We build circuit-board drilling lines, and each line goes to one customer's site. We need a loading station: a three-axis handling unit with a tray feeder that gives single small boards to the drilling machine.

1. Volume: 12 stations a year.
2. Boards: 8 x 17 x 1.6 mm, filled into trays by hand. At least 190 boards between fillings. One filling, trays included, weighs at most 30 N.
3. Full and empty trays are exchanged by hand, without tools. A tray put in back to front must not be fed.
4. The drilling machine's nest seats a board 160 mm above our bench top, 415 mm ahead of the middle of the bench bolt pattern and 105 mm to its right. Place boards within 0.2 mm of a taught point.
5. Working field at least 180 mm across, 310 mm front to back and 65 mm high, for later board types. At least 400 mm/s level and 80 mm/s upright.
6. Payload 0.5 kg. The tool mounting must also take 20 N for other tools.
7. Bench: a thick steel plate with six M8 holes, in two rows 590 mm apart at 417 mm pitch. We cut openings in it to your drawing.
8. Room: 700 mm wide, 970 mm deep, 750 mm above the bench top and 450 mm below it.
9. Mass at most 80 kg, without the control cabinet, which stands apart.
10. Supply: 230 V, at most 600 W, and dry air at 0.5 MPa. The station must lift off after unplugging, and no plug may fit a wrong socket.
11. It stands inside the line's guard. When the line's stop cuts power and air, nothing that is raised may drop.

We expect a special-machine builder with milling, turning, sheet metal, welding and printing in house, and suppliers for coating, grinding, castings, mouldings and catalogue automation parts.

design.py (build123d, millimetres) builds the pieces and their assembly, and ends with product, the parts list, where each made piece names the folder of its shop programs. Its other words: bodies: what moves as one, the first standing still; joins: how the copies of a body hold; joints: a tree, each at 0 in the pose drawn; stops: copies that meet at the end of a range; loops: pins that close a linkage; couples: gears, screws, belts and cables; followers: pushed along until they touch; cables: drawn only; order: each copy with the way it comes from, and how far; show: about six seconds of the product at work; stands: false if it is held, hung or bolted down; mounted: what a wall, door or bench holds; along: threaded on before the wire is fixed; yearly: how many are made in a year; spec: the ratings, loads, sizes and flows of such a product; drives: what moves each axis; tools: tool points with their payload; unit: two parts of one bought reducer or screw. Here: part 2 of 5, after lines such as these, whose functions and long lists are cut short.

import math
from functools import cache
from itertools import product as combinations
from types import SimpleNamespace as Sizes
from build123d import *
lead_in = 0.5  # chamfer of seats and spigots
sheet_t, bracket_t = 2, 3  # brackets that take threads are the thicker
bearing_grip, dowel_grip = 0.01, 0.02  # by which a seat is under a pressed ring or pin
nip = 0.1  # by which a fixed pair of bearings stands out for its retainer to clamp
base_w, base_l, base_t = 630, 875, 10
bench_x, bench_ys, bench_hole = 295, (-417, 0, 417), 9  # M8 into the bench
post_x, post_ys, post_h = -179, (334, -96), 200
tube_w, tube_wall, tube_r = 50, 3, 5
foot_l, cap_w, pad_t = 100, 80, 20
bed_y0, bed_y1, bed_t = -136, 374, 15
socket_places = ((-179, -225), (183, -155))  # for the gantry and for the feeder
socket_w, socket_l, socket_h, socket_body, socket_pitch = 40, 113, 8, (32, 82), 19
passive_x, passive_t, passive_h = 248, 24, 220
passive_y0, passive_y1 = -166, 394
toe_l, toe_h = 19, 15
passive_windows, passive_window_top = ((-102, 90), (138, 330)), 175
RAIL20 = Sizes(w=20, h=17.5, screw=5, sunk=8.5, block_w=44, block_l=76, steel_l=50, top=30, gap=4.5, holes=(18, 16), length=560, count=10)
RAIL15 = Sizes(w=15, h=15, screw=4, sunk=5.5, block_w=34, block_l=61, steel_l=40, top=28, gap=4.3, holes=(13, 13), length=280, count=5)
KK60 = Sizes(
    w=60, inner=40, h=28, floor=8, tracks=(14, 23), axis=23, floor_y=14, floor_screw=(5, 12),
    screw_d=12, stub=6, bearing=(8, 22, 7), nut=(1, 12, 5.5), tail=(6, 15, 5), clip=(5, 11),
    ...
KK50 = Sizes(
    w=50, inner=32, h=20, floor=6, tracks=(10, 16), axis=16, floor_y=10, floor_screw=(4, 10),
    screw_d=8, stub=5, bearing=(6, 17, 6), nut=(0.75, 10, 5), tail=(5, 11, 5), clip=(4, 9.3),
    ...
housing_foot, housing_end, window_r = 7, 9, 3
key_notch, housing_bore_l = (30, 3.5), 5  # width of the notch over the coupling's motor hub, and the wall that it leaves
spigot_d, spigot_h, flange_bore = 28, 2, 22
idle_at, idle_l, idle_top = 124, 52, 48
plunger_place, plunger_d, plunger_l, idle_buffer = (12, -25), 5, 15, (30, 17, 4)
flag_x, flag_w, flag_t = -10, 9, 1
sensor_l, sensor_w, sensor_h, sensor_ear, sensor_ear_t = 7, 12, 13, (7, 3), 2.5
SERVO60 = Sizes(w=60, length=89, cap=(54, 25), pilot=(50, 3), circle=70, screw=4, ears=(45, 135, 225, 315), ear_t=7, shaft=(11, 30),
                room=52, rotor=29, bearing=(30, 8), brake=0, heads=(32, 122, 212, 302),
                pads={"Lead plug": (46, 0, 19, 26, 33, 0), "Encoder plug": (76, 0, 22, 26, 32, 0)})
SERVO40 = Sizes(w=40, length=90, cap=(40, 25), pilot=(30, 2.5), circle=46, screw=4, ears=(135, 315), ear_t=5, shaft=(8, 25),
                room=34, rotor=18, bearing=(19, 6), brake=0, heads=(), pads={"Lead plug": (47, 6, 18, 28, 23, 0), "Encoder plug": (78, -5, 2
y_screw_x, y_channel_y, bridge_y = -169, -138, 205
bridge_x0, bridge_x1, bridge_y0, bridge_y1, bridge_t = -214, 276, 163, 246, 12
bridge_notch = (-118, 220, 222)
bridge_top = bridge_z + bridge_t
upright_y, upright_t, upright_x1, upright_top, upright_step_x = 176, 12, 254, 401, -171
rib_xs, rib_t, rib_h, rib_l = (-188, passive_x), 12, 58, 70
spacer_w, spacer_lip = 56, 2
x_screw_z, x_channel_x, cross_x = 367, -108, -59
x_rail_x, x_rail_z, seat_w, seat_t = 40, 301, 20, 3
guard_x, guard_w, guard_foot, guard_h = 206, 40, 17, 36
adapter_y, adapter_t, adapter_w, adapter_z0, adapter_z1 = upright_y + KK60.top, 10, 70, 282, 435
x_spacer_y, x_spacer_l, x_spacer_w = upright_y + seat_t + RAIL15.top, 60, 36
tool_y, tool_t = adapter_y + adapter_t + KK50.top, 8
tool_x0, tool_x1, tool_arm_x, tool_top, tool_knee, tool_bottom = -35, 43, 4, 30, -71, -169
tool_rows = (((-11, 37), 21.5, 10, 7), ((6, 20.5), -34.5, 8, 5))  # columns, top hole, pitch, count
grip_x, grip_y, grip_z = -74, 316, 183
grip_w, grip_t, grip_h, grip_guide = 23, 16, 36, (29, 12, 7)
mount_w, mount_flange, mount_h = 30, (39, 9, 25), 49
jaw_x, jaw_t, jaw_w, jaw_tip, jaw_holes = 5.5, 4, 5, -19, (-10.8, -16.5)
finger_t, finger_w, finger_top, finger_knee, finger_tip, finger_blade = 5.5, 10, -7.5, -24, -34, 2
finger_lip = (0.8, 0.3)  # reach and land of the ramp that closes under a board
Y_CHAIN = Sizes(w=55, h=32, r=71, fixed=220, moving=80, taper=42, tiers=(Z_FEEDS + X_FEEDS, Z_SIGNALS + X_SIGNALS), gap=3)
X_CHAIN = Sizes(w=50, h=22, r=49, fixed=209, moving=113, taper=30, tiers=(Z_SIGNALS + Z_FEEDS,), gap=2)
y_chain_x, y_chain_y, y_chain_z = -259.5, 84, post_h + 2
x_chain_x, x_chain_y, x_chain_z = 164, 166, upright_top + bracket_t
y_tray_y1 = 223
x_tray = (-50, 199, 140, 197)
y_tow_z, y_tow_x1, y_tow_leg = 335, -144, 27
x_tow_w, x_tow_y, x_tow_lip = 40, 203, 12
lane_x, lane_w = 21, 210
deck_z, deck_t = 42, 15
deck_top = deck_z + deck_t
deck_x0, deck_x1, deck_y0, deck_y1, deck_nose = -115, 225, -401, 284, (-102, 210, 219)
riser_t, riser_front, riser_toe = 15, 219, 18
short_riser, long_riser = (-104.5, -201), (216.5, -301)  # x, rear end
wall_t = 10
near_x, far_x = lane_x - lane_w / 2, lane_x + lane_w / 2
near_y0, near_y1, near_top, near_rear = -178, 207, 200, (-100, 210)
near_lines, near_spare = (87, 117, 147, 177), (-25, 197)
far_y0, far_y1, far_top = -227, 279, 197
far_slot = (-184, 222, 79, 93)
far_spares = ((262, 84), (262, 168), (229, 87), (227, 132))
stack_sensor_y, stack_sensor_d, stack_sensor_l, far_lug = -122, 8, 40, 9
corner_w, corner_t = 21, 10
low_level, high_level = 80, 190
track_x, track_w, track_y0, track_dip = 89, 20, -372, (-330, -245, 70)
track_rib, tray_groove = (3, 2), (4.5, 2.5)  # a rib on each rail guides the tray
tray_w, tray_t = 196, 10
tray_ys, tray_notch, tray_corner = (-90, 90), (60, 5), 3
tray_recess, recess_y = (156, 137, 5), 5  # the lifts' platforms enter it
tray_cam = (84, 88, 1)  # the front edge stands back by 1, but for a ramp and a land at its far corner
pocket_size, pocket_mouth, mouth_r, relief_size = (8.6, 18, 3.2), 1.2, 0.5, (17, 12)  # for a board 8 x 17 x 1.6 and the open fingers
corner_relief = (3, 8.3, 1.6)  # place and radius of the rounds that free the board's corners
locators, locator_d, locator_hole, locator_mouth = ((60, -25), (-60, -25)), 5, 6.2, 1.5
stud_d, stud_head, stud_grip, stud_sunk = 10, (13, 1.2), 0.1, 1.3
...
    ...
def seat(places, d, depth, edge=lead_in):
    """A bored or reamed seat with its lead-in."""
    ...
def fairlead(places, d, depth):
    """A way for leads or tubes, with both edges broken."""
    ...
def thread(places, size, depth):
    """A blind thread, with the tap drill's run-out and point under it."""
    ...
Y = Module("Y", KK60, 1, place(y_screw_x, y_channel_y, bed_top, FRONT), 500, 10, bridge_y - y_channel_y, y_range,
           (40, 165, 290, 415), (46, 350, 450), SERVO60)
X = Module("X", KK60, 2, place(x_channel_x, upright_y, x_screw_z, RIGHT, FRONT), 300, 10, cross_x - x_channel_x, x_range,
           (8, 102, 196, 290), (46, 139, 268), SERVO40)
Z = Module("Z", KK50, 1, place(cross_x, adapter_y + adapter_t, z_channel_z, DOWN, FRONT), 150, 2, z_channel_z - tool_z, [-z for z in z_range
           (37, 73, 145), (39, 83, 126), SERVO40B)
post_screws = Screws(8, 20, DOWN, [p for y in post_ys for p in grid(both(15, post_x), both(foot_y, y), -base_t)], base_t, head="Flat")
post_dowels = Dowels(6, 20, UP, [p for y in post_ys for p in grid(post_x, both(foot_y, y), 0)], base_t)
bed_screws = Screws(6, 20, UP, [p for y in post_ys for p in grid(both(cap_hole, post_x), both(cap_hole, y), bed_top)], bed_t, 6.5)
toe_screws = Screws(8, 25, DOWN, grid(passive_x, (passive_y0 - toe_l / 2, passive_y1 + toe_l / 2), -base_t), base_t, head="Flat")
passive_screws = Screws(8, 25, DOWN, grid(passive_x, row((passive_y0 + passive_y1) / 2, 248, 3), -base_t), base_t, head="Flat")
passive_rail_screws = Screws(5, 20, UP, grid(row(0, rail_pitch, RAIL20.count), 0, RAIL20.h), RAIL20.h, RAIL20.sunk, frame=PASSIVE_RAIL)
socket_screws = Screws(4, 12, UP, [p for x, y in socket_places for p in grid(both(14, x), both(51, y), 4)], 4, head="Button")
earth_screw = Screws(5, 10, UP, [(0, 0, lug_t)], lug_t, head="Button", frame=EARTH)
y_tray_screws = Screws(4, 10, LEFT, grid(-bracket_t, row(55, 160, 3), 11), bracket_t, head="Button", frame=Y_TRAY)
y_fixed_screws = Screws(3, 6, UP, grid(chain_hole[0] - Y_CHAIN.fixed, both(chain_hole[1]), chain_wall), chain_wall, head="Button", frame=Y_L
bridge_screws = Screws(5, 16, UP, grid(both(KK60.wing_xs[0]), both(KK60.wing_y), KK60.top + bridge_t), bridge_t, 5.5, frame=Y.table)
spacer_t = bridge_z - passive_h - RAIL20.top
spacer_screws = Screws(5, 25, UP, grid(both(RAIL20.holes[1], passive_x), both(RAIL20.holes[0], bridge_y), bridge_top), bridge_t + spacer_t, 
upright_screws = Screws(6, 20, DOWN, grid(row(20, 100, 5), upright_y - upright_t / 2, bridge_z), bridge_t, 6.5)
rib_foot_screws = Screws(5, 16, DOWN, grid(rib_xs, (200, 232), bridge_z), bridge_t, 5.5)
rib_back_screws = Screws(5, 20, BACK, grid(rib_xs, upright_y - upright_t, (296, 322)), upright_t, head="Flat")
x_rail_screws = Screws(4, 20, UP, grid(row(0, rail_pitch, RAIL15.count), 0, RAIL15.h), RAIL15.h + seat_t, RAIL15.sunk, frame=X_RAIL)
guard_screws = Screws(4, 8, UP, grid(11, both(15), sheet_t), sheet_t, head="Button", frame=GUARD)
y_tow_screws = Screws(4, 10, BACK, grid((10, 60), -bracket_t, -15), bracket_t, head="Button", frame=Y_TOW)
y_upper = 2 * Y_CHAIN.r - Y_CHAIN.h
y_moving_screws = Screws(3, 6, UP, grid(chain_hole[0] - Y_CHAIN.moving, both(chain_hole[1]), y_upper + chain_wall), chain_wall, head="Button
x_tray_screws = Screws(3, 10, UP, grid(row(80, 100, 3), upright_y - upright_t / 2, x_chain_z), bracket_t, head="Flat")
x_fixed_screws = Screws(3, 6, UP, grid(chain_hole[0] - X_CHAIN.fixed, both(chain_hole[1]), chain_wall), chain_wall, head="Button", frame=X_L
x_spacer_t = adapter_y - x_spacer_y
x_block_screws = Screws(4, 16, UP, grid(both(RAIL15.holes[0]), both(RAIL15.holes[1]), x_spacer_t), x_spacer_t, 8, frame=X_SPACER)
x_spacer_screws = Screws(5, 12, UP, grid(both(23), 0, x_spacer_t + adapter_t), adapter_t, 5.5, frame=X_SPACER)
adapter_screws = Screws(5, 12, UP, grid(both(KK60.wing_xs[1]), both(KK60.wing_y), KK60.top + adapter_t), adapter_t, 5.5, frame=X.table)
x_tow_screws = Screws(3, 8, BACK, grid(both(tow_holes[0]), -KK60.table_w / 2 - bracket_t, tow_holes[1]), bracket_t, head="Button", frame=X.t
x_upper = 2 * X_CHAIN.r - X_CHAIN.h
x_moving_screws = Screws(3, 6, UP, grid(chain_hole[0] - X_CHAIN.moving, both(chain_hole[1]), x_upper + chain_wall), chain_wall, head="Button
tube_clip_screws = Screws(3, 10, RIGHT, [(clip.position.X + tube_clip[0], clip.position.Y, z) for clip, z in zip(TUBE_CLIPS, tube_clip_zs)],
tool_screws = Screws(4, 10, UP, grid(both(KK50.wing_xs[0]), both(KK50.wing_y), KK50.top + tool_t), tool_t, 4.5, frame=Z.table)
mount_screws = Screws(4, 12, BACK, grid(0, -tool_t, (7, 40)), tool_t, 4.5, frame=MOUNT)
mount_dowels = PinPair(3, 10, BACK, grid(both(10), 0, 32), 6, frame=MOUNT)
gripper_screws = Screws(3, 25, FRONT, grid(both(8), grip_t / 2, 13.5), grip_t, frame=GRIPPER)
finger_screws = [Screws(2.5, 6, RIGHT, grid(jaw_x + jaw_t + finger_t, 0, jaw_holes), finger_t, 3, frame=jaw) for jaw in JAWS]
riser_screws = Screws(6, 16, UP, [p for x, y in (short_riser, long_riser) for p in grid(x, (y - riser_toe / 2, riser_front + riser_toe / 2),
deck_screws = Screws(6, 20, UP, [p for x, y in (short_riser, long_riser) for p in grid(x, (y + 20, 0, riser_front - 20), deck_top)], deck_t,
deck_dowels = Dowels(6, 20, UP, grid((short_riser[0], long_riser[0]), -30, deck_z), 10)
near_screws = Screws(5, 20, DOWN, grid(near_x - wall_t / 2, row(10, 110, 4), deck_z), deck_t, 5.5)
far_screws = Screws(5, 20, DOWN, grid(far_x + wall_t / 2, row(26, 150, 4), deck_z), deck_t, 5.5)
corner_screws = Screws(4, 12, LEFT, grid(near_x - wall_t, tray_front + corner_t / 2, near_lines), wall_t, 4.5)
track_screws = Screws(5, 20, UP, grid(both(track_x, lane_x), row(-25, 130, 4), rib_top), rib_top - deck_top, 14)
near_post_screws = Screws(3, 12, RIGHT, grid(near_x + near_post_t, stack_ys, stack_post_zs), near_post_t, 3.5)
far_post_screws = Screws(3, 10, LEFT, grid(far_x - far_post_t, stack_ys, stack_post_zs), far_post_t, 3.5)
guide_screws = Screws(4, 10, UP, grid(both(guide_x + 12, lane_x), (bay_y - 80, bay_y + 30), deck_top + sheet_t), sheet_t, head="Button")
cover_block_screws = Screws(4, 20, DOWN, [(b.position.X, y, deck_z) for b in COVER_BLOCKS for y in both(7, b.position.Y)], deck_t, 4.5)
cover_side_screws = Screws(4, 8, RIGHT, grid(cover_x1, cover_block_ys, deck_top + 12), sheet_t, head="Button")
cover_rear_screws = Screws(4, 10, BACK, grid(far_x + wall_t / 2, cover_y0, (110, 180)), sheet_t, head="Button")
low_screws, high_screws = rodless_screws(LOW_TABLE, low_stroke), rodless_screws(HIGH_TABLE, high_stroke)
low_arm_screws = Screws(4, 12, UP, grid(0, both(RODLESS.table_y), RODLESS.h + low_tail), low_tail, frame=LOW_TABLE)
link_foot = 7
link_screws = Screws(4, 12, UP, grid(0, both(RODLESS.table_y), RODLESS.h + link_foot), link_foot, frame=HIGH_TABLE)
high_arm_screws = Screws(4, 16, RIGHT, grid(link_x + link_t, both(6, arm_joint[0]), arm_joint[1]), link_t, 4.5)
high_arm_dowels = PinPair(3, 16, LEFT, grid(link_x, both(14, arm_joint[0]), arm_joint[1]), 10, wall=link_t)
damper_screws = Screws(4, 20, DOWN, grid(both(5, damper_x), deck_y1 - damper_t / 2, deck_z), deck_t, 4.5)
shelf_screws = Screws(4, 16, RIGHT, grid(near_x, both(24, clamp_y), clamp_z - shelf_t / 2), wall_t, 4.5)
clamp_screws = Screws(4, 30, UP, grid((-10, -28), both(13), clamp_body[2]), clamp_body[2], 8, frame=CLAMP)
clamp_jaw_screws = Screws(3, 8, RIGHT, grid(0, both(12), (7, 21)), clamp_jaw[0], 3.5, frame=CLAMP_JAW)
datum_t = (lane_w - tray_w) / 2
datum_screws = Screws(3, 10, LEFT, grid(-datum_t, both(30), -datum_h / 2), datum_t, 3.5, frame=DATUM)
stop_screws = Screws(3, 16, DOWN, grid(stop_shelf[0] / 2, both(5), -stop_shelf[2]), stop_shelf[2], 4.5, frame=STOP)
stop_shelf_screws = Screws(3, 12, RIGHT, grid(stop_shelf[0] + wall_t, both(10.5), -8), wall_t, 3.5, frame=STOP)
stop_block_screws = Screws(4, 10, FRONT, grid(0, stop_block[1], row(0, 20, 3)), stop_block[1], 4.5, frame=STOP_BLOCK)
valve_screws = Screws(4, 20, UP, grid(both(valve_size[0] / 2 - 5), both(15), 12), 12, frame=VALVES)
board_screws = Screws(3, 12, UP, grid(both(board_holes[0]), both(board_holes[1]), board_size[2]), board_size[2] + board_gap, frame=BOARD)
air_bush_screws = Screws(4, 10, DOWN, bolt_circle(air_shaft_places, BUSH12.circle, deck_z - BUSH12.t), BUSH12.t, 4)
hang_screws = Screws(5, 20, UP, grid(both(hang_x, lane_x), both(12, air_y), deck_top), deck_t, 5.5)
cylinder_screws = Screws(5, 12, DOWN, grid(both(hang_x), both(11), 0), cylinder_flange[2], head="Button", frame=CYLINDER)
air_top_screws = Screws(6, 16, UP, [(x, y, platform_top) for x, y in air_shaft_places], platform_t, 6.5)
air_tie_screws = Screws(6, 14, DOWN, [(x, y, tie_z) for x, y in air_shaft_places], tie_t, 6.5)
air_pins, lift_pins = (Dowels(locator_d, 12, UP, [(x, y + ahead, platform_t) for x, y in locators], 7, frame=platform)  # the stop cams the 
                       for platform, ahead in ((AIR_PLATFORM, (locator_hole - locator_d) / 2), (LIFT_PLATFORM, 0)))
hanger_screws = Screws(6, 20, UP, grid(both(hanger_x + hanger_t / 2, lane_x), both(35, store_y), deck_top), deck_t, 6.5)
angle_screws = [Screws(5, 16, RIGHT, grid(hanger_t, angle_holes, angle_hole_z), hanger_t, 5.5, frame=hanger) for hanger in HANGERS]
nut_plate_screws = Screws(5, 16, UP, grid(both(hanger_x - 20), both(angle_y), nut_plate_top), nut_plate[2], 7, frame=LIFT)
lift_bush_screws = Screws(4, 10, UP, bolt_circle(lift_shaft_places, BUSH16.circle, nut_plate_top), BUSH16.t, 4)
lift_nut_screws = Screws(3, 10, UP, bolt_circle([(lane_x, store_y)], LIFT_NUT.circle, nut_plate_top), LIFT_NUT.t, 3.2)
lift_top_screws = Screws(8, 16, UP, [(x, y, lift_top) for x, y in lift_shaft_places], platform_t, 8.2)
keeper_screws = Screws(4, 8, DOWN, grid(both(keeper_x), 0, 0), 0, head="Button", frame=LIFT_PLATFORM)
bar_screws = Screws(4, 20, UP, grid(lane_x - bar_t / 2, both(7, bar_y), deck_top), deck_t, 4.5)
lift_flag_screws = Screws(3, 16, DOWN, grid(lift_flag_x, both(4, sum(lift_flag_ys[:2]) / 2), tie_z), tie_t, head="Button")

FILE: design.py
# ---------------------------------------------------------------- frame


def make_base_plate():
    with BuildPart() as p:
        with BuildSketch():
            RectangleRounded(base_w, base_l, 2)
            span(*both(68, lane_x), *both(70, air_y), 10, Mode.SUBTRACT)  # the lifts pass through
            span(*both(hanger_x + hanger_t + 4, lane_x), bar_y - 30, store_y + 60, 10, Mode.SUBTRACT)
            with Locations(socket_places):
                RectangleRounded(socket_body[0] + 1, socket_body[1] + 1, 5, mode=Mode.SUBTRACT)
        extrude(amount=-base_t)
        drill(facing(UP, *grid(both(bench_x), bench_ys, 0)), bench_hole, base_t)
        for screws in (riser_screws, socket_screws, earth_screw):
            screws.tap(BASE, base_t)
        for screws in (post_screws, passive_screws, toe_screws):
            screws.clear(BASE)
        post_dowels.ream(BASE, base_t)
    return p.part


def make_post_foot():
    with BuildPart() as p:
        with BuildSketch():
            span(*both(tube_w / 2), *both(foot_l / 2), -3)
        extrude(amount=pad_t)
        post_screws.tap(POSTS[0])
        post_dowels.ream(POSTS[0], pad_t, mate=True)
        drill(facing(UP, (0, 0, pad_t)), 6.6, pad_t)  # vents the tube in welding
    return p.part


def make_post_tube():
    with BuildPart() as p:
        with BuildSketch():
            RectangleRounded(tube_w, tube_w, tube_r)
            RectangleRounded(tube_w - 2 * tube_wall, tube_w - 2 * tube_wall, tube_r - tube_wall, mode=Mode.SUBTRACT)
        extrude(amount=post_h - 2 * pad_t)
    return p.part


def make_post_cap():
    with BuildPart() as p:
        with BuildSketch():
            span(*both(cap_w / 2), *both(cap_w / 2), -3)
        extrude(amount=-pad_t)
        bed_screws.tap(POSTS[0] * Pos(0, 0, post_h), pad_t)
    return p.part


def make_bed_plate():
    with BuildPart() as p:
        with BuildSketch():
            span(*both(cap_w / 2), bed_y0, bed_y1, -2)
        extrude(amount=bed_t)
        bed_screws.clear(BED)
        Y.floor_screws.tap(BED, bed_t)
        y_tray_screws.tap(BED)
        thread(facing(FRONT, *grid(both(10, y_screw_x - post_x), bed_y1, 5)), 4, 8)  # spare, for an end guard
    return p.part


def footed(y0, y1, top, toe, r):
    """The outline of an upright plate with a toe at each end. The root radius is"""
    profile((y0 - toe, 0), (y1 + toe, 0), (y1 + toe, toe_h), (y1, toe_h, r), (y1, top), (y0, top), (y0, toe_h, r), (y0 - toe, toe_h))


def make_passive_frame():
    with BuildPart() as p:
        with BuildSketch(Plane.YZ):
            footed(passive_y0, passive_y1, passive_h, toe_l, 4)
            for y0, y1 in passive_windows:
                span(y0, y1, toe_h, passive_window_top, 10, Mode.SUBTRACT)
        extrude(amount=passive_t / 2, both=True)
        toe_screws.tap(PASSIVE, toe_h)
        passive_screws.tap(PASSIVE)
        passive_rail_screws.tap(PASSIVE)
    return p.part


def make_y_chain_tray():
    t, floor = bracket_t / 2, y_chain_z - post_h - bracket_t / 2
    with BuildPart() as p:
        with BuildSketch(Plane.XZ.offset(-bed_y0)):
            strip((y_chain_x - Y_CHAIN.w / 2 - Y_TRAY.position.X, floor), (-t, floor), (-t, bed_t + 3), t=bracket_t)
        extrude(amount=bed_y0 - y_tray_y1)
        y_tray_screws.clear(Y_TRAY)
        y_fixed_screws.tap(Y_TRAY, bracket_t)
    return p.part


# ---------------------------------------------------------------- screw modules


def motor_housing(m):
    """Carries the fixed bearings, and the motor across the open coupling room."""
    k, (_, outer, width) = m.k, m.k.bearing
    room = housing_end - k.housing_l
    with BuildPart() as p:
        with BuildSketch(Plane.YZ):
            span(*both(k.w / 2), k.housing_z, k.cover_z)
        extrude(amount=-k.housing_l)
        with BuildSketch(Plane.XY.offset(k.cover_z)):
            span(room, -k.boss, *both(k.window / 2), window_r + 1)
            span(key_notch[1] - k.housing_l, -k.boss, *both(key_notch[0] / 2), window_r + 1)
        extrude(amount=k.window_z - k.cover_z, mode=Mode.SUBTRACT)
        for side in (1, -1):
            with BuildSketch(Plane.XZ.offset(side * k.w / 2)):
                span(room, -housing_foot, -10, k.recess_z, window_r)
            extrude(amount=side * (k.window / 2 - 1 - k.w / 2), mode=Mode.SUBTRACT)
        seat(facing(RIGHT, (0, 0, k.axis)), outer, 2 * width - nip)
        drill(facing(RIGHT, (0, 0, k.axis)), outer - 3.5, k.boss)
        seat(facing(LEFT, (-k.housing_l, 0, k.axis)), spigot_d, housing_bore_l)
        drill(facing(LEFT, *grid(-k.housing_l, both(k.end_y), k.end_zs)), k.access, housing_end)  # the key reaches the screws
        m.housing_screws.clear(m.frame)
        m.housing_dowels.ream(m.frame, housing_foot)
        for screws in (m.retainer_screws, m.flange_screws, m.cover_screws):
            screws.tap(m.frame)
    return p.part


def end_block(m):
    """Closes the channel and carries the floating bearing."""
    k = m.k
    with BuildPart() as p:
        with BuildSketch(Plane.YZ):
            span(*both(k.w / 2), k.housing_z, k.cover_z)
        extrude(amount=k.end_t)
        with BuildSketch(Plane.YZ.offset(k.end_t)):
            for side in (1, -1):
                span(side * (k.end_y - k.end_screw), side * k.w, -10, k.h + k.end_step, window_r)
        extrude(amount=-k.end_step, mode=Mode.SUBTRACT)
        seat(facing(RIGHT, (k.end_t, 0, k.axis)), k.tail[1] - bearing_grip, k.tail[2] + lead_in)
        drill(facing(RIGHT, (k.end_t, 0, k.axis)), k.screw_d + 1, k.end_t)
        m.end_screws.clear(m.end_block)
        m.end_dowels.ream(m.end_block)
        m.cover_screws.tap(m.end_block)
    return p.part


def retainer(m):
    """Clamps the outer rings of the fixed pair"""
    w, h, t = m.k.retainer
    with BuildPart() as p:
        with BuildSketch():
            RectangleRounded(w, h, 3)
            Circle((m.k.bearing[1] - 3.5) / 2, mode=Mode.SUBTRACT)
        extrude(amount=t)
        m.retainer_screws.clear(m.retainer)
    return p.part


def collar(m):
    """Lies between the lock nut and the inner rings"""
    bore, _, width = m.k.bearing
    with BuildPart() as p:
        with BuildSketch():
            Circle(bore / 2 + 1.5)
            Circle(bore / 2 + 0.05, mode=Mode.SUBTRACT)
        extrude(amount=m.k.boss + 0.5 - 2 * width + nip)
    return p.part


def table(m, length, top):
    """Reaches round the edges of the cover with two wings."""
    k = m.k
    with BuildPart() as p:
        with BuildSketch(Plane.YZ):
            span(*both(k.table_w / 2), k.slider_top, top)
            span(*both(k.slot_w / 2), k.slot_z, top, mode=Mode.SUBTRACT)
        extrude(amount=length / 2, both=True)
        m.table_screws.clear(m.table)
        drill(facing(UP, *grid([x for w in k.wing_xs if w < length / 2 for x in both(w)], both(k.wing_y), top)), k.wing_screw, top - k.slider_top)
        if top == k.top:
            m.dowels.ream(m.table, top - k.slider_top)
            m.flag_screws.tap(m.table)
            if k is KK60:
                x_tow_screws.tap(X.table)
        else:
            drill(facing(UP, (*plunger_place, k.slot_z)), plunger_d, k.slot_z - k.slider_top)  # M5, for the plunger
    return p.part


def motor_flange(m, z0, z1):
    """Centres the servo's pilot on the housing's bore. z0 and z1 count from the screw's axis."""
    k, (pilot, pilot_h) = m.k, m.servo.pilot
    with BuildPart() as p:
        with BuildSketch():
            span(*both(k.w / 2), z0, z1, -2)
        extrude(amount=-k.flange_t)
        with BuildSketch():
            Circle(spigot_d / 2 - 0.02)
        extrude(amount=spigot_h)
        chamfer(p.edges().group_by(Axis.Z)[-1], 0.3)
        seat(facing(DOWN, (0, 0, -k.flange_t)), pilot, pilot_h + 0.5)
        drill(facing(DOWN, (0, 0, -k.flange_t)), flange_bore, k.flange_t + spigot_h)
        m.flange_screws.clear(m.flange)
        m.motor_screws.tap(m.flange, k.flange_t)
    return p.part


def module_cover(m):
    k = m.k
    with BuildPart() as p:
        with BuildSketch():
            span(-k.cover_lap, m.length + k.end_t, *both(k.cover_w / 2), 2)
        extrude(amount=sheet_t)
        m.cover_screws.clear(m.frame * Pos(0, 0, k.cover_z))
    return p.part


def flag(m):
    """Passes through the slots of the home and limit sensors. Its blade is cranked, so that it reaches each limit just past the range"""
    k, (x0, x1) = m.k, m.blade
    top, neck = k.top - k.flag_zs[1], k.sensor_z + sensor_h + 1 - k.flag_zs[1]
    with BuildPart() as p:
        with BuildSketch(Plane.XZ):
            span(*both(flag_w / 2), neck + 1, top, 1)
            span(min(x0, -flag_w / 2), max(x1, flag_w / 2), neck, neck + 5)
            span(x0, x1, top - k.flag_l, neck + 2, 1)
        extrude(amount=-flag_t)
        m.flag_screws.clear(m.flag)
    return p.part


def make_motor_housing_60():
    return motor_housing(Y)


def make_motor_housing_50():
    return motor_housing(Z)


def make_end_block_60():
    return end_block(Y)


def make_end_block_50():
    return end_block(Z)


def make_retainer_60():
    return retainer(Y)


def make_retainer_50():
    return retainer(Z)


def make_collar_60():
    return collar(Y)


def make_collar_50():
    return collar(Z)


def make_table_60():
    return table(Y, KK60.table_l, KK60.top)


def make_table_50():
    return table(Z, KK50.table_l, KK50.top)


def make_idle_table():
    return table(Y, idle_l, idle_top)


def make_y_flange():
    return motor_flange(Y, *both(SERVO60.w / 2))


def make_x_flange():
    return motor_flange(X, KK60.housing_z - KK60.axis, KK60.cover_z - KK60.axis)


def make_z_flange():
    return motor_flange(Z, *both(SERVO40.w / 2))


def make_y_cover():
    return module_cover(Y)


def make_x_cover():
    return module_cover(X)


def make_z_cover():
    return module_cover(Z)


def make_y_flag():
    return flag(Y)


def make_x_flag():
    return flag(X)


def make_z_flag():
    return flag(Z)


# ---------------------------------------------------------------- bridge


def make_bridge_plate():
    y0, y1 = bridge_y0 - bridge_y, bridge_y1 - bridge_y
    x0, x1, y = *bridge_notch[:2], bridge_notch[2] - bridge_y
    with BuildPart() as p:
        with BuildSketch():
            profile((bridge_x0, y0, -2), (bridge_x1, y0, -2), (bridge_x1, y1, -2), (x1, y1, -3), (x1, y, 8), (x0, y, 8), (x0, y1, -3), (bridge_x0, y1, -2))
        extrude(amount=bridge_t)
        for screws in (bridge_screws, spacer_screws, upright_screws, rib_foot_screws):
            screws.clear(BRIDGE)
        Y.dowels.ream(BRIDGE, bridge_t, mate=True)
    return p.part


def make_block_spacer():
    with BuildPart() as p:
        with BuildSketch(Plane.XY.offset(-spacer_lip)):
            span(*both(spacer_w / 2), bridge_y0 - bridge_y, bridge_y1 - bridge_y, -2)
        extrude(amount=spacer_t + spacer_lip)
        with BuildSketch():
            Rectangle(RAIL20.block_w + 0.2, 2 * RAIL20.block_l)
        extrude(amount=-spacer_lip, mode=Mode.SUBTRACT)
        spacer_screws.clear(SPACER)
    return p.part


def make_upright():
    top = upright_top - bridge_top
    with BuildPart() as p:
        with BuildSketch(Plane.XZ):
            profile((bridge_x0, 0), (upright_x1, 0), (upright_x1, top), (upright_step_x, top, -4), (upright_step_x, rib_h, 4), (bridge_x0, rib_h, -2))
        extrude(amount=upright_t)
        for screws in (X.floor_screws, x_rail_screws, guard_screws, y_tow_screws):
            screws.tap(UPRIGHT, upright_t)
        upright_screws.tap(UPRIGHT)
        x_tray_screws.tap(UPRIGHT)
        rib_back_screws.clear(UPRIGHT)
        fairlead(facing(FRONT, (lead_hole[0], 0, lead_hole[1] - bridge_top)), lead_hole[2], upright_t)
    return p.part


def make_rib():
    with BuildPart() as p:
        with BuildSketch(Plane.YZ):
            profile((0, 0), (rib_l, 0, -2), (rib_l, 30, -10), (29, 30, 9), (29, rib_h, -10), (0, rib_h))
        extrude(amount=rib_t / 2, both=True)
        rib_foot_screws.tap(RIBS[0])
        rib_back_screws.tap(RIBS[0])
    return p.part


def make_rail_seat():
    with BuildPart() as p:
        with BuildSketch():
            Rectangle(RAIL15.length, seat_w)
        extrude(amount=seat_t)
        x_rail_screws.clear(SEAT)
    return p.part


def make_screw_guard():
    with BuildPart() as p:
        with BuildSketch(Plane.XZ):
            strip((guard_foot, sheet_t / 2), (sheet_t / 2, sheet_t / 2), (sheet_t / 2, guard_h))
        extrude(amount=guard_w / 2, both=True)
        fillet(p.edges().filter_by(Axis.Z).group_by(Axis.X)[-1], 3)
        guard_screws.clear(GUARD)
    return p.part


def make_y_tow_arm():
    """Draws the Y chain by an arm that reaches back to its end. It steps down beside the chain to a tab under the upper run"""
    x, y, z = Y_TOW.position.X, Y_TOW.position.Y, y_chain_z + y_upper - y_tow_z
    t, side, end = bracket_t / 2, y_chain_x + Y_CHAIN.w / 2 - x, y_chain_y - Y_CHAIN.moving - y
    web, bend = side + 3 * t, 2 * bracket_t
    with BuildPart() as p:
        with BuildSketch():
            profile((web + 3 * t, -bend), (web + 3 * t, end), (y_tow_x1 - x, end, 5), (y_tow_x1 - x, -bend))
        extrude(amount=-bracket_t)
        with BuildSketch(Plane.YZ):
            strip((-10, -t), (-t, -t), (-t, -y_tow_leg), t=bracket_t)
        extrude(amount=y_tow_x1 - x)
        with BuildSketch(Plane.XZ.offset(-end)):
            strip((web + 10, -t), (web, -t), (web, z - t), (side - Y_CHAIN.w, z - t), t=bracket_t)
        extrude(amount=-20)
        y_tow_screws.clear(Y_TOW)
        y_moving_screws.tap(Y_TOW, bracket_t)
    return p.part


def make_x_chain_tray():
    with BuildPart() as p:
        with BuildSketch():
            span(*x_tray[:2], x_tray[2] - x_chain_y, x_tray[3] - x_chain_y, 3)
        extrude(amount=bracket_t)
        x_tray_screws.clear(X_TRAY)
        x_fixed_screws.tap(X_TRAY, bracket_t)
    return p.part


# ---------------------------------------------------------------- cross slide and tool


def make_rail_spacer():
    with BuildPart() as p:
        with BuildSketch():
            span(*both(x_spacer_l / 2), *both(x_spacer_w / 2), -2)
        extrude(amount=x_spacer_t)
        x_block_screws.clear(X_SPACER)
        x_spacer_screws.tap(X_SPACER)
    return p.part


def make_adapter():
    with BuildPart() as p:
        with BuildSketch(Plane.XZ):
            span(*both(adapter_w / 2), adapter_z0 - x_screw_z, adapter_z1 - x_screw_z, -4)
        extrude(amount=-adapter_t)
        adapter_screws.clear(ADAPTER)
        x_spacer_screws.clear(ADAPTER)
        Z.floor_screws.tap(ADAPTER, adapter_t)
        tube_clip_screws.tap(ADAPTER)
        X.dowels.ream(ADAPTER, adapter_t, mate=True)
    return p.part


def make_x_tow_arm():
    """Draws the X chain."""
    x, y, z = X_TOW.position - BASE.position
    t, top, back = bracket_t / 2, x_chain_z + x_upper - z, x_chain_y - X_CHAIN.w / 2 - y
    with BuildPart() as p:
        with BuildSketch(Plane.YZ):
            strip((-1, t), (x_tow_y - y, t), (x_tow_y - y, top - t), (back - t, top - t), (back - t, top + x_tow_lip), t=bracket_t)
        extrude(amount=x_tow_w / 2, both=True)
        with BuildSketch(Plane.XY.offset(top)):
            end = x_chain_x - X_CHAIN.moving + 15 - x
            profile((0, back + 4), (end, back + 4, 4), (end, back + X_CHAIN.w - 4, 4), (0, back + X_CHAIN.w - 4))
        extrude(amount=-bracket_t)
        x_tow_screws.clear(X_TOW)
        x_moving_screws.tap(X_TOW, bracket_t)
    return p.part


def make_tool_plate():
    with BuildPart() as p:
        with BuildSketch(Plane.XZ):
            profile((tool_x0, tool_top, -2), (tool_x0, tool_bottom, -2), (tool_arm_x, tool_bottom, -2), (tool_arm_x, tool_knee, 3), (tool_x1, tool_knee, 3), (tool_x1, tool_top, 3))
        extrude(amount=-tool_t)
        for columns, top, pitch, count in tool_rows:
            drill(facing(FRONT, *grid(columns, tool_t, [top - pitch * n for n in range(count)])), 3, tool_t)  # M3, for other tools
        tool_screws.clear(TOOL)
        mount_screws.clear(TOOL)
        Z.dowels.ream(TOOL, tool_t, mate=True)
        mount_dowels.ream(TOOL, mate=True)
    return p.part


def make_gripper_mount():
    w, t, h = mount_flange
    with BuildPart() as p:
        with BuildSketch(Plane.XZ):
            x = mount_w / 2
            profile((-w / 2, 0), (w / 2, 0), (w / 2, h), (x, h, 3), (x, mount_h), (-x, mount_h), (-x, h, 3), (-w / 2, h))
        extrude(amount=-t)
        with BuildSketch(Plane.XZ):
            span(*both(mount_w / 2), 0, mount_h)
        extrude(amount=MOUNT.position.Y + grip_t / 2 - grip_y)
        mount_screws.tap(MOUNT)
        gripper_screws.tap(MOUNT)
        mount_dowels.ream(MOUNT)
    return p.part

def make_finger():
    x, out, (lip, land) = jaw_x + jaw_t, jaw_x + jaw_t + finger_t, finger_lip
    with BuildPart() as p:
        with BuildSketch(Plane.XZ):
            profile((x, finger_top), (x, jaw_tip - 2, 1.5), (jaw_x, jaw_tip - 2), (jaw_x, finger_tip + land + lip, 1.5), (jaw_x - lip, finger_tip + land),
                    (jaw_x - lip, finger_tip), (jaw_x + finger_blade, finger_tip, -0.8), (jaw_x + finger_blade, finger_knee, 1.5), (out, finger_knee, -1), (out, finger_top))
        extrude(amount=finger_w / 2, both=True)
        finger_screws[0].clear(GRIPPER)
    return p.part


# ---------------------------------------------------------------- deck and tray lane


def riser(n, rear):
    with BuildPart() as p:
        with BuildSketch(Plane.YZ):
            footed(rear, riser_front, deck_z, riser_toe, 3)
        extrude(amount=riser_t / 2, both=True)
        riser_screws.clear(RISERS[n])
        deck_screws.tap(RISERS[n])
        deck_dowels.ream(RISERS[n])
        if n == 0:
            fairlead(facing(RIGHT, (riser_t / 2, *tube_hole[:2])), tube_hole[2], riser_t)
    return p.part


def make_short_riser():
    return riser(0, short_riser[1])


def make_long_riser():
    return riser(1, long_riser[1])


def make_deck():
    x0, x1, y = deck_nose
    with BuildPart() as p:
        with BuildSketch():
            profile((deck_x0, deck_y0, -5), (deck_x1, deck_y0, -5), (deck_x1, y, -2), (x1, y, 4), (x1, deck_y1, -2), (x0, deck_y1, -2), (x0, y, 4), (deck_x0, y, -2))
            span(*deck_cable_way, cable_way_r, Mode.SUBTRACT)
        extrude(amount=deck_t)
        with BuildSketch(Plane.XY.offset(deck_t)):
            span(*both(motor_platform_w / 2 + deck_pocket[0], lane_x), *both(platform_l / 2 + deck_pocket[0], store_y + recess_y), 6)
        extrude(amount=lift_z - deck_pocket[1] - deck_top, mode=Mode.SUBTRACT)
        drill(facing(UP, *[(x, y, deck_t) for x, y in air_shaft_places]), BUSH12.d + 1, deck_t)
        drill(facing(UP, *[(x, y, deck_t) for x, y in lift_shaft_places]), BUSH16.d + 1, deck_t)
        drill(facing(UP, (lane_x, store_y, deck_t)), 2 * keeper_x + 10, deck_t)  # for the ball screw and the keepers' heads
        drill(facing(UP, (lane_x, air_y, deck_t)), 30, deck_t)  # the floating joint rises through it
        for screws in (deck_screws, hang_screws, hanger_screws, bar_screws, near_screws, far_screws, damper_screws, cover_block_screws):
            screws.clear(DECK)
        for screws in (track_screws, guide_screws, low_screws, air_bush_screws):
            screws.tap(DECK, deck_t)
        deck_dowels.ream(DECK, deck_t, mate=True)
    return p.part


def make_near_wall():
    top, rear, notch = near_top - deck_top, near_rear[1] - deck_top, both(clamp_jaw[1] / 2 + 2, clamp_y)
    with BuildPart() as p:
        with BuildSketch(Plane.YZ):
            profile((near_y0, 0), (near_y1, 0), (near_y1, top), (notch[1], top), (notch[1], clamp_z - deck_top, 3), (notch[0], clamp_z - deck_top, 3), (notch[0], top),
                    (near_rear[0], top, 4), (near_rear[0], rear), (near_y0, rear))
        extrude(amount=-wall_t)
        with BuildSketch(Plane.YZ.offset(-wall_t)):  # four shallow grooves
            for z in near_lines:
                span(notch[1] - 5 if z > clamp_z else near_y0 - 5, tray_front + corner_t / 2, *both(1, z - deck_top))
        extrude(amount=0.5, mode=Mode.SUBTRACT)
        drill(facing(RIGHT, (0, near_spare[0], near_spare[1] - deck_top)), 2.9, wall_t)
        drill(facing(RIGHT, (0, barrier_y, barrier_z - deck_top)), stack_sensor_d, wall_t)  # M8 x 1
        near_screws.tap(NEAR)
        near_post_screws.tap(NEAR)
        corner_screws.clear(NEAR)
        shelf_screws.clear(NEAR)
    return p.part


def make_far_wall():
    top, (y0, y1, z0, z1), notch = far_top - deck_top, far_slot, both(stop_body[1] / 2 + 4, stop_y)
    lug, eye = (barrier_y - far_lug, stack_sensor_y + far_lug), stack_sensor_z - deck_top
    with BuildPart() as p:
        with BuildSketch(Plane.YZ):
            profile((far_y0, 0), (far_y1, 0), (far_y1, top), (notch[1], top), (notch[1], stop_z - deck_top - 1, 3), (notch[0], stop_z - deck_top - 1, 3), (notch[0], top),
                    (lug[1], top, 3), (lug[1], eye + far_lug, 4), (lug[0], eye + far_lug, 4), (lug[0], top, 3), (far_y0, top, 3))
            span(y0, y1, z0 - deck_top, z1 - deck_top, 4, Mode.SUBTRACT)
        extrude(amount=wall_t)
        drill(facing(RIGHT, *[(wall_t, y, z - deck_top) for y, z in far_spares]), 5, wall_t)  # M5, spare
        drill(facing(RIGHT, (wall_t, stack_sensor_y, eye), (wall_t, barrier_y, barrier_z - deck_top)), stack_sensor_d, wall_t)  # M8 x 1
        for screws in (high_screws, valve_screws, board_screws, datum_screws, far_post_screws):
            screws.tap(FAR, wall_t)
        far_screws.tap(FAR)
        cover_rear_screws.tap(FAR)
        stop_shelf_screws.clear(FAR)
    return p.part


def make_corner_post():
    with BuildPart() as p:
        with BuildSketch():
            span(0, corner_w, 0, corner_t)
        extrude(amount=near_top - deck_top)
        corner_screws.tap(CORNER)
    return p.part


def make_tray_rail():
    """The dip lets fingers under the spent trays in the bay. The wedge of an incoming tray rides up its rear flank"""
    top, (y0, y1, z) = low_level - deck_top, track_dip
    with BuildPart() as p:
        with BuildSketch(Plane.YZ):
            profile((track_y0, 0), (tray_front, 0), (tray_front, top), (y1, top, -2), (y1, z - deck_top, 5), (y0, z - deck_top, 10),
                    (y0 - run_of(low_level - z), top, 10), (track_y0, top))
        extrude(amount=track_w / 2, both=True)
        with BuildSketch(Plane.YZ):
            profile((y1 + 2, top), (tray_front, top), (tray_front, top + track_rib[1]), (y1 + 2 + track_rib[1], top + track_rib[1]))
        extrude(amount=track_rib[0] / 2, both=True)
        track_screws.clear(TRACKS[0])
    return p.part


def stack_post(t, w, screws, frame):
    """Guides the full trays, and bears them on its lip while a spent one passes below"""
    (reach, lip), (lead, lead_h), top = stack_lip, stack_lead_in, stack_top - stack_level
    with BuildPart() as p:
        with BuildSketch(Plane.XZ):
            profile((0, -lip), (t + reach, -lip), (t + reach, 0), (t, 0), (t, top - lead_h), (t - lead, top), (0, top))
            with Locations((t, stack_relief)):
                Circle(stack_relief, mode=Mode.SUBTRACT)
        extrude(amount=w / 2, both=True)
        screws.clear(frame)
    return p.part


def make_near_stack_post():
    return stack_post(near_post_t, near_post_w, near_post_screws, NEAR_POSTS[0])


def make_far_stack_post():
    return stack_post(far_post_t, far_post_w, far_post_screws, FAR_POSTS[0])


def bay_guide(gate, foot_front, spare=False):
    """One side of the bay. A spent tray comes in under the front flange, and the rear flange backs the stack while it is wedged up."""
    t, half, flat, knee = sheet_t / 2, guide_l / 2, guide_l / 2 - 2 * sheet_t, guide_h - guide_flare
    flare, lip = polar(guide_flare, 105), polar(guide_flare, 240)
    with BuildPart() as p:
        with BuildSketch(Plane.XZ):
            strip((-guide_foot, t), (t, t), (t, knee), (t + flare[0], knee + flare[1]))
        extrude(amount=flat, both=True)
        for side, low in ((1, gate + 12), (-1, 3 * sheet_t)):
            with BuildSketch(Plane.XY.offset(low)):
                strip((t, side * (flat - 5)), (t, side * (half - t)), (guide_flange, side * (half - t)))
            extrude(amount=knee - 3 - low)
            brick(3 * sheet_t, guide_flange, side * half, side * (half - sheet_t), knee - 3, guide_h - 1)
        with BuildSketch(Plane.YZ.offset(3 * sheet_t)):
            strip((half - t, gate + 15), (half - t, gate + 0.5 - lip[1]), (half - t + lip[0], gate + 0.5))
        extrude(amount=guide_flange - 3 * sheet_t)
        with BuildSketch(Plane.YZ):
            span(*guide_notch, 2 * guide_h, 5)
        extrude(amount=10, both=True, mode=Mode.SUBTRACT)
        if foot_front < flat:
            brick(-guide_foot, sheet_t, foot_front, half, 0, 3 * sheet_t, Mode.SUBTRACT)
        if spare:
            drill(facing(FRONT, (guide_spare[0], half, guide_spare[1])), guide_spare[2], sheet_t)
        guide_screws.clear(GUIDES[0])
    return p.part


def make_near_guide():
    return bay_guide(guide_gates[0], guide_l)


def make_far_guide():
    return mirror(bay_guide(guide_gates[1], cover_y0 - bay_y - 6, spare=True), Plane.YZ)


def make_side_cover():
    """Its notch clears the upper arm. With the bridge at the front it comes off by its own screws: 40 up, 12 out and back, and up."""
    t, x0, top, bend = sheet_t / 2, far_x - cover_x1, cover_top - deck_top, 2 * sheet_t
    with BuildPart() as p:
        with BuildSketch():
            strip((x0, deck_y1 - t), (-t, deck_y1 - t), (-t, cover_y0 + t), (x0, cover_y0 + t))
        extrude(amount=top - bend - 2)
        with BuildSketch(Plane.XZ.offset(-cover_y0 - bend - 2)):
            strip((-t, top - 20), (-t, top - t), (x0, top - t))
        extrude(amount=cover_y0 - deck_y1 + 2 * bend + 4)
        brick(x0, -bend - 2, cover_y0, deck_y1, top - sheet_t, top)
        for y in (cover_y0, deck_y1 - sheet_t):
            brick(x0, -bend - 2, y, y + sheet_t, top - 20, top - sheet_t - 0.5)
        with BuildSketch(Plane.XZ.offset(-deck_y1)):
            with Locations((cover_port[0] - cover_x1, cover_port[1] - deck_top)):
                Circle(cover_port[2] / 2)
            with Locations((damper_x - cover_x1, 0)):
                SlotCenterToCenter(2 * (damper_z - deck_top), damper_w + 2, rotation=90)
        extrude(amount=sheet_t, mode=Mode.SUBTRACT)
        with BuildSketch(Plane.XY.offset(top)):
            span(x0 - 10, cover_notch[0] - cover_x1, *cover_notch[1:], 3)
        extrude(amount=-sheet_t, mode=Mode.SUBTRACT)
        cover_side_screws.clear(COVER)
        cover_rear_screws.clear(COVER)
    return p.part


def make_cover_block():
    with BuildPart() as p:
        with BuildSketch():
            Rectangle(*cover_block[:2])
        extrude(amount=cover_block[2])
        cover_block_screws.tap(COVER_BLOCKS[0])
        cover_side_screws.tap(COVER_BLOCKS[0], cover_block[0])
    return p.part


def make_tray():
    """Holds 24 boards. The upper shuttle takes it by two studs and a groove, and the lifts by two holes.
    Only its near side is notched, and only the near posts fit the notches. Turned round, it stays on top of the posts or tips in between them,
    and the light barrier keeps it from being fed."""
    x, (y0, y1), (notch_w, notch_l), roof = tray_w / 2, tray_ys, tray_notch, tray_recess[2]
    (cam0, cam1, cam_h), cut, (w, length, depth) = tray_cam, -tray_corner, pocket_size
    edge, key, pockets = y1 - cam_h, near_post_w / 2 + stack_play, grid(pocket_xs, pocket_ys)
    with BuildPart() as p:
        with BuildSketch():
            profile((-x, y0, cut), (x, y0, cut), (x, y1, cut), (cam1, y1), (cam0, edge), (notch_w / 2, edge), (notch_w / 2, y1 - notch_l, 3),
                    (-notch_w / 2, y1 - notch_l, 3), (-notch_w / 2, edge), (-x, edge, cut))
            for y in both(stack_y):
                span(-x, stack_key - x, *both(key, y), mode=Mode.SUBTRACT)
                with Locations(grid(stack_key - x, both(key - stack_relief, y))):
                    Circle(stack_relief, mode=Mode.SUBTRACT)
            with Locations(pockets):
                RectangleRounded(*relief_size, 2, mode=Mode.SUBTRACT)
        extrude(amount=tray_t)
        with BuildSketch(Plane.YZ):
            for crest, foot in (tray_wedge, tray_toe):
                profile(crest, foot, (foot[0], crest[1]))
        extrude(amount=x, both=True, mode=Mode.SUBTRACT)
        with BuildSketch():
            with Locations((0, recess_y)):
                RectangleRounded(*tray_recess[:2], 6)
        extrude(amount=roof, mode=Mode.SUBTRACT)
        for middle in both(track_x):
            brick(*both(tray_groove[0] / 2, middle), y0, y1, 0, tray_groove[1], Mode.SUBTRACT)
        with BuildSketch(Plane.XY.offset(tray_t)):  # open to the rear, where the lug leaves it
            span(*both(arm_lug[0] / 2 + lug_play[0]), y0, high_arm_t / 2 + lug_play[1], 2)
        extrude(amount=-arm_lug[2] - lug_play[0], mode=Mode.SUBTRACT)
        with BuildSketch(Plane.XY.offset(tray_t)):
            with Locations(pockets):
                Rectangle(w, length)
                with GridLocations(2 * corner_relief[0], 2 * corner_relief[1], 2, 2):
                    Circle(corner_relief[2])
        extrude(amount=-depth, mode=Mode.SUBTRACT)
        with BuildSketch(Plane.XY.offset(tray_t)):
            with Locations(pockets):
                RectangleRounded(w + 2 * pocket_mouth, length + 2 * pocket_mouth, pocket_mouth + mouth_r)
        extrude(amount=-pocket_mouth, taper=45, mode=Mode.SUBTRACT)
        r, head, shank = locator_hole / 2, stud_head[0] / 2 + 0.25, (stud_d - stud_grip) / 2
        sink(facing(DOWN, *[(*at, roof) for at in locators]), (r + locator_mouth, 0), (r, locator_mouth), (r, tray_t - roof))
        sink(facing(DOWN, *grid(both(magnet_x), 0, roof)), (head, 0), (head, stud_sunk), (shank, stud_sunk), (shank, tray_t - roof))
    return p.part


def make_strike_stud():
    """Knurled, and pressed into the tray from below, so that its head bears the magnet's pull"""
    (head_d, head_t), top = stud_head, tray_t - tray_recess[2] - stud_sunk
    with BuildPart() as p:
        with BuildSketch(Plane.XZ):
            profile((0, -head_t), (head_d / 2, -head_t), (head_d / 2, 0), (stud_d / 2, 0), (stud_d / 2, top, -0.3), (0, top))
        revolve(axis=Axis.Z)
    return p.part


# ---------------------------------------------------------------- shuttles and clamps


def make_lower_arm():
    """Pushes the spent tray by its nose."""
    z0, z1 = (z - deck_top - RODLESS.h for z in low_bar)
    (x0, x1), tab = both(nose[0] / 2, lane_x), low_arm_x1 - striker[0]
    with BuildPart() as p:
        with BuildSketch(Plane.XZ):
            profile((low_arm_x0, z0), (x0, z0, 3), (x0, 0), (x1, 0), (x1, z0, 3), (far_x - 16, z0, 3), (far_x - 12, 0), (tab, 0, 3), (tab, -striker[1]),
                    (low_arm_x1, -striker[1]), (low_arm_x1, low_tail), (far_x - 1, low_tail, 3), (far_x - 7, z1), (low_arm_x0, z1))
        extrude(amount=low_arm_t / 2, both=True)
        with BuildSketch(Plane.XZ):
            span(x0, x1, 0, nose[1])
        extrude(amount=low_y - tray_front + tray_notch[1] - nose_gap)
        chamfer(p.edges().group_by(Axis.Y)[0], tray_lead_in)
        low_arm_screws.clear(LOW_ARM)
    return p.part


def make_upper_arm():
    """The tray hangs on its sole, just clear of the magnets, and its lug drives the tray forward."""
    (x0, x1), top, clear = high_foot, high_arm_top - high_level - tray_t, cover_top + 1 - high_level - tray_t
    root, tip, lug_h = both(arm_lug[0] / 2, lane_x), both(arm_lug[1] / 2, lane_x), arm_lug[2]
    with BuildPart() as p:
        with BuildSketch(Plane.XZ):
            profile((x0, 0), (root[0], 0, 3), (tip[0], -lug_h), (tip[1], -lug_h), (root[1], 0, 3), (x1, 0), (x1, 14, 4), (far_x - 8, 14), (far_x - 3, clear, 4),
                    (link_x, clear), (link_x, top), (24, top), (x0, 14))
            profile((-2, 3.5, 4), (65, 3.5, 4), (65, 23, 4), (27, 23, 4), mode=Mode.SUBTRACT)
        extrude(amount=high_arm_t / 2, both=True)
        with BuildSketch(Plane.XY.offset(top)):
            profile((gusset[0], high_arm_t / 2), (link_x, high_arm_t / 2), (link_x, gusset_y), (gusset[1], gusset_y))
        extrude(amount=-gusset_h)
        drill([Location(Plane((gusset_hole, gusset_y, top - gusset_h / 2), RIGHT, FRONT))], 3.4, gusset_y + high_arm_t / 2)
        drill(facing(DOWN, *grid(both(magnet_x, lane_x), 0, 0)), magnet_d + 0.1, magnet_sunk + magnet_t)
        high_arm_screws.tap(HIGH_ARM)
        high_arm_dowels.ream(HIGH_ARM, mate=True)
    return p.part


def make_arm_link():
    x, top = link_x - LINK.position.X, high_arm_top - high_z
    with BuildPart() as p:
        with BuildSketch(Plane.XZ.offset(-gusset_y)):
            profile((0, -20), (link_foot, -20), (link_foot, 34), (x + link_t, 40, 4), (x + link_t, top), (x, top), (x, 30), (0, 22, 4))
        extrude(amount=gusset_y + high_arm_t / 2)
        link_screws.clear(LINK)
        high_arm_screws.clear(LINK)
        high_arm_dowels.ream(LINK)
    return p.part


def make_damper_bracket():
    z = damper_z - deck_top
    with BuildPart() as p:
        with BuildSketch(Plane.XZ):
            span(*both(damper_w / 2), 0, z)
            with Locations((0, z)):
                Circle(damper_w / 2)
        extrude(amount=damper_t)
        drill(facing(FRONT, (0, 0, z)), 10, damper_t)  # M10 x 1
        damper_screws.tap(DAMPER_BRACKET)
    return p.part


def make_clamp_shelf():
    half = clamp_body[1] / 2
    with BuildPart() as p:
        with BuildSketch():
            profile((0, -half), (0, half), (-shelf_l, half, -4), (-shelf_l, -half, -4))
        extrude(amount=-shelf_t)
        shelf_screws.tap(SHELF)
        clamp_screws.tap(SHELF, shelf_t)
    return p.part


def make_clamp_jaw():
    t, w, h = clamp_jaw
    with BuildPart() as p:
        with BuildSketch(Plane.YZ):
            span(*both(w / 2), 0, h, 3)
        extrude(amount=-t)
        clamp_jaw_screws.clear(CLAMP_JAW)
    return p.part


def make_datum_strip():
    """The clamp presses the tray against it"""
    with BuildPart() as p:
        with BuildSketch():
            profile((0, -datum_l / 2), (0, datum_l / 2), (-datum_t, datum_l / 2, -3), (-datum_t, -datum_l / 2, -3))
        extrude(amount=-datum_h)
        chamfer(p.edges().group_by(Axis.Z)[0], tray_lead_in)
        datum_screws.clear(DATUM)
    return p.part


def make_stop_shelf():
    length, w, h = stop_shelf
    with BuildPart() as p:
        with BuildSketch(Plane.XZ):
            profile((0, 0), (0, -h, -2), (length, -h), (length, 0))
        extrude(amount=w / 2, both=True)
        stop_screws.clear(STOP)
        stop_shelf_screws.tap(STOP)
    return p.part


def make_stop_block():
    (w, t, h), (z0, z1, thin) = stop_block, stop_step
    with BuildPart() as p:
        with BuildSketch(Plane.YZ):
            profile((0, -h / 2), (thin, -h / 2), (thin, z0, 3), (t, z1), (t, h / 2), (0, h / 2))
        extrude(amount=w / 2, both=True)
        stop_block_screws.clear(STOP_BLOCK)
        drill([STOP_BLOCK.inverse() * STOP_BOLT * Pos(0, 0, stop_block_y + t - tray_front)], 6, t)  # M6
    return p.part


def make_junction_board():
    """Fuses the feeder's 24 V, gathers its sensors and quenches its valve coils. The leads end in its terminals, without plugs"""
    with BuildPart() as p:
        with BuildSketch():
            Rectangle(*board_size[:2])
            with GridLocations(2 * board_holes[0], 2 * board_holes[1], 2, 2):
                Circle(1.6, mode=Mode.SUBTRACT)
        extrude(amount=board_size[2])
    return p.part


# ---------------------------------------------------------------- lifts


def make_cylinder_block():
    with BuildPart() as p:
        with BuildSketch():
            Rectangle(*hang_block)
        extrude(amount=cylinder_z + cylinder_flange[2] - deck_z)
        hang_screws.tap(HANG_BLOCKS[0])
        cylinder_screws.tap(HANG_BLOCKS[0])
    return p.part


def make_cylinder_flange():
    w, length, t = cylinder_flange
    with BuildPart() as p:
        with BuildSketch():
            span(*both(w / 2), *both(length / 2), -4)
            Circle(nose_d / 2 + 0.25, mode=Mode.SUBTRACT)
        extrude(amount=t)
        cylinder_screws.clear(CYLINDER)
    return p.part


def make_air_platform():
    with BuildPart() as p:
        with BuildSketch():
            span(*both(air_platform_w / 2), *both(platform_l / 2, recess_y), -3)
        extrude(amount=platform_t)
        air_top_screws.clear(AIR_PLATFORM)
        air_pins.ream(AIR_PLATFORM, platform_t)
        drill(facing(UP, (0, air_y - work_y, platform_t)), 10, platform_t)  # M10 x 1.25, for the floating joint
    return p.part


def make_air_tie_plate():
    with BuildPart() as p:
        with BuildSketch():
            Rectangle(*air_tie)
            with Locations((0, air_y - air_tie_y)):
                RectangleRounded(*air_tie_hole, 10, mode=Mode.SUBTRACT)
        extrude(amount=tie_t)
        air_tie_screws.clear(AIR_TIE)
    return p.part


def make_air_shaft():
    r, length = BUSH12.d / 2, platform_z - tie_z - tie_t
    with BuildPart() as p:
        with BuildSketch(Plane.XZ):
            profile((0, 0), (r, 0, -lead_in), (r, length, -lead_in), (0, length))
        revolve(axis=Axis.Z)
        for screws in (air_top_screws, air_tie_screws):
            screws.tap(place(*air_shaft_places[0], tie_z + tie_t))
    return p.part


def make_hanger():
    half, inner = nut_plate[1] / 2, nut_plate[1] / 2 - hanger_leg
    with BuildPart() as p:
        with BuildSketch(Plane.YZ):
            profile((-half, deck_z), (-half, hanger_z, 3), (-inner, hanger_z, 3), (-inner, 0, 6), (inner, 0, 6), (inner, hanger_z, 3), (half, hanger_z, 3), (half, deck_z))
        extrude(amount=hanger_t)
        with BuildSketch(Plane.YZ):
            span(-half, half, nut_plate_z - 0.1, nut_plate_top + 0.1)
        extrude(amount=nut_plate[0] / 2 - hanger_x + 0.1, mode=Mode.SUBTRACT)
        hanger_screws.tap(HANGERS[0])
        angle_screws[0].clear(HANGERS[0])
    return p.part


def make_angle():
    low = hanger_z - nut_plate_z
    with BuildPart() as p:
        with BuildSketch(Plane.XZ):
            profile((0, 0), (-angle_l, 0), (-angle_l, -angle_top_t), (-angle_t, -angle_top_t, 5), (-angle_t, low), (0, low))
        extrude(amount=hanger_leg / 2, both=True)
        angle_screws[0].tap(ANGLES[0], angle_t)
        nut_plate_screws.tap(ANGLES[0], angle_top_t)
    return p.part


def make_nut_plate():
    t = nut_plate[2]
    with BuildPart() as p:
        with BuildSketch():
            Rectangle(*nut_plate[:2])
        extrude(amount=t)
        for part, xs in ((BUSH16, both(lift_shaft_x)), (LIFT_NUT, 0)):
            drill(facing(UP, *grid(xs, 0, t)), part.flange + 1, part.t)
            seat(facing(UP, *grid(xs, 0, t - part.t)), part.outer, t - part.t)
        lift_bush_screws.tap(NUT_PLATE, t - BUSH16.t)
        lift_nut_screws.tap(NUT_PLATE, t - LIFT_NUT.t)
        nut_plate_screws.clear(NUT_PLATE)
    return p.part


def make_lift_platform():
    with BuildPart() as p:
        with BuildSketch():
            span(*both(motor_platform_w / 2), *both(platform_l / 2, recess_y), -3)
        extrude(amount=platform_t)
        seat(facing(DOWN, (0, 0, 0)), lift_bearing[1] - bearing_grip, lift_bearing[2])
        drill(facing(DOWN, (0, 0, 0)), lift_shoulder, platform_t)
        keeper_screws.tap(LIFT_PLATFORM, platform_t)
        lift_top_screws.clear(LIFT_PLATFORM)
        lift_pins.ream(LIFT_PLATFORM, platform_t)
    return p.part


def make_lift_tie_plate():
    (x0, x1), (y0, y1) = both(motor_tie[0] / 2, motor_tie_x - lane_x), both(motor_tie[1] / 2, motor_tie_y - store_y)
    (left, neck, right), (step, end) = (x - lane_x for x in tie_slot), (y - store_y for y in tie_slot_ys)
    with BuildPart() as p:
        with BuildSketch():
            profile((x0, y0), (left, y0), (left, end, 10), (right, end, 10), (right, step, 6), (neck, step), (neck, y0), (x1, y0), (x1, y1), (x0, y1))
        extrude(amount=tie_t)
        drill(facing(UP, *grid(both(lift_shaft_x), 0, tie_t)), shaft_spigot + 0.2, tie_t)
        lift_flag_screws.clear(LIFT_TIE)
    return p.part


def make_lift_flag():
    """The lower sensor sees its head only with the lift down, and the upper one over the last 20, where it creeps. So it always homes downward"""
    (y0, y1, y2), (z0, z1) = lift_flag_ys, (z - tie_z - tie_t for z in lift_flag_zs)
    with BuildPart() as p:
        with BuildSketch(Plane.YZ):
            profile((y0, 0), (y1, 0), (y1, z0, 3), (y2, z0), (y2, z1), (y0, z1, -2))
        extrude(amount=lift_flag_t / 2, both=True)
        lift_flag_screws.tap(LIFT_FLAG)
    return p.part
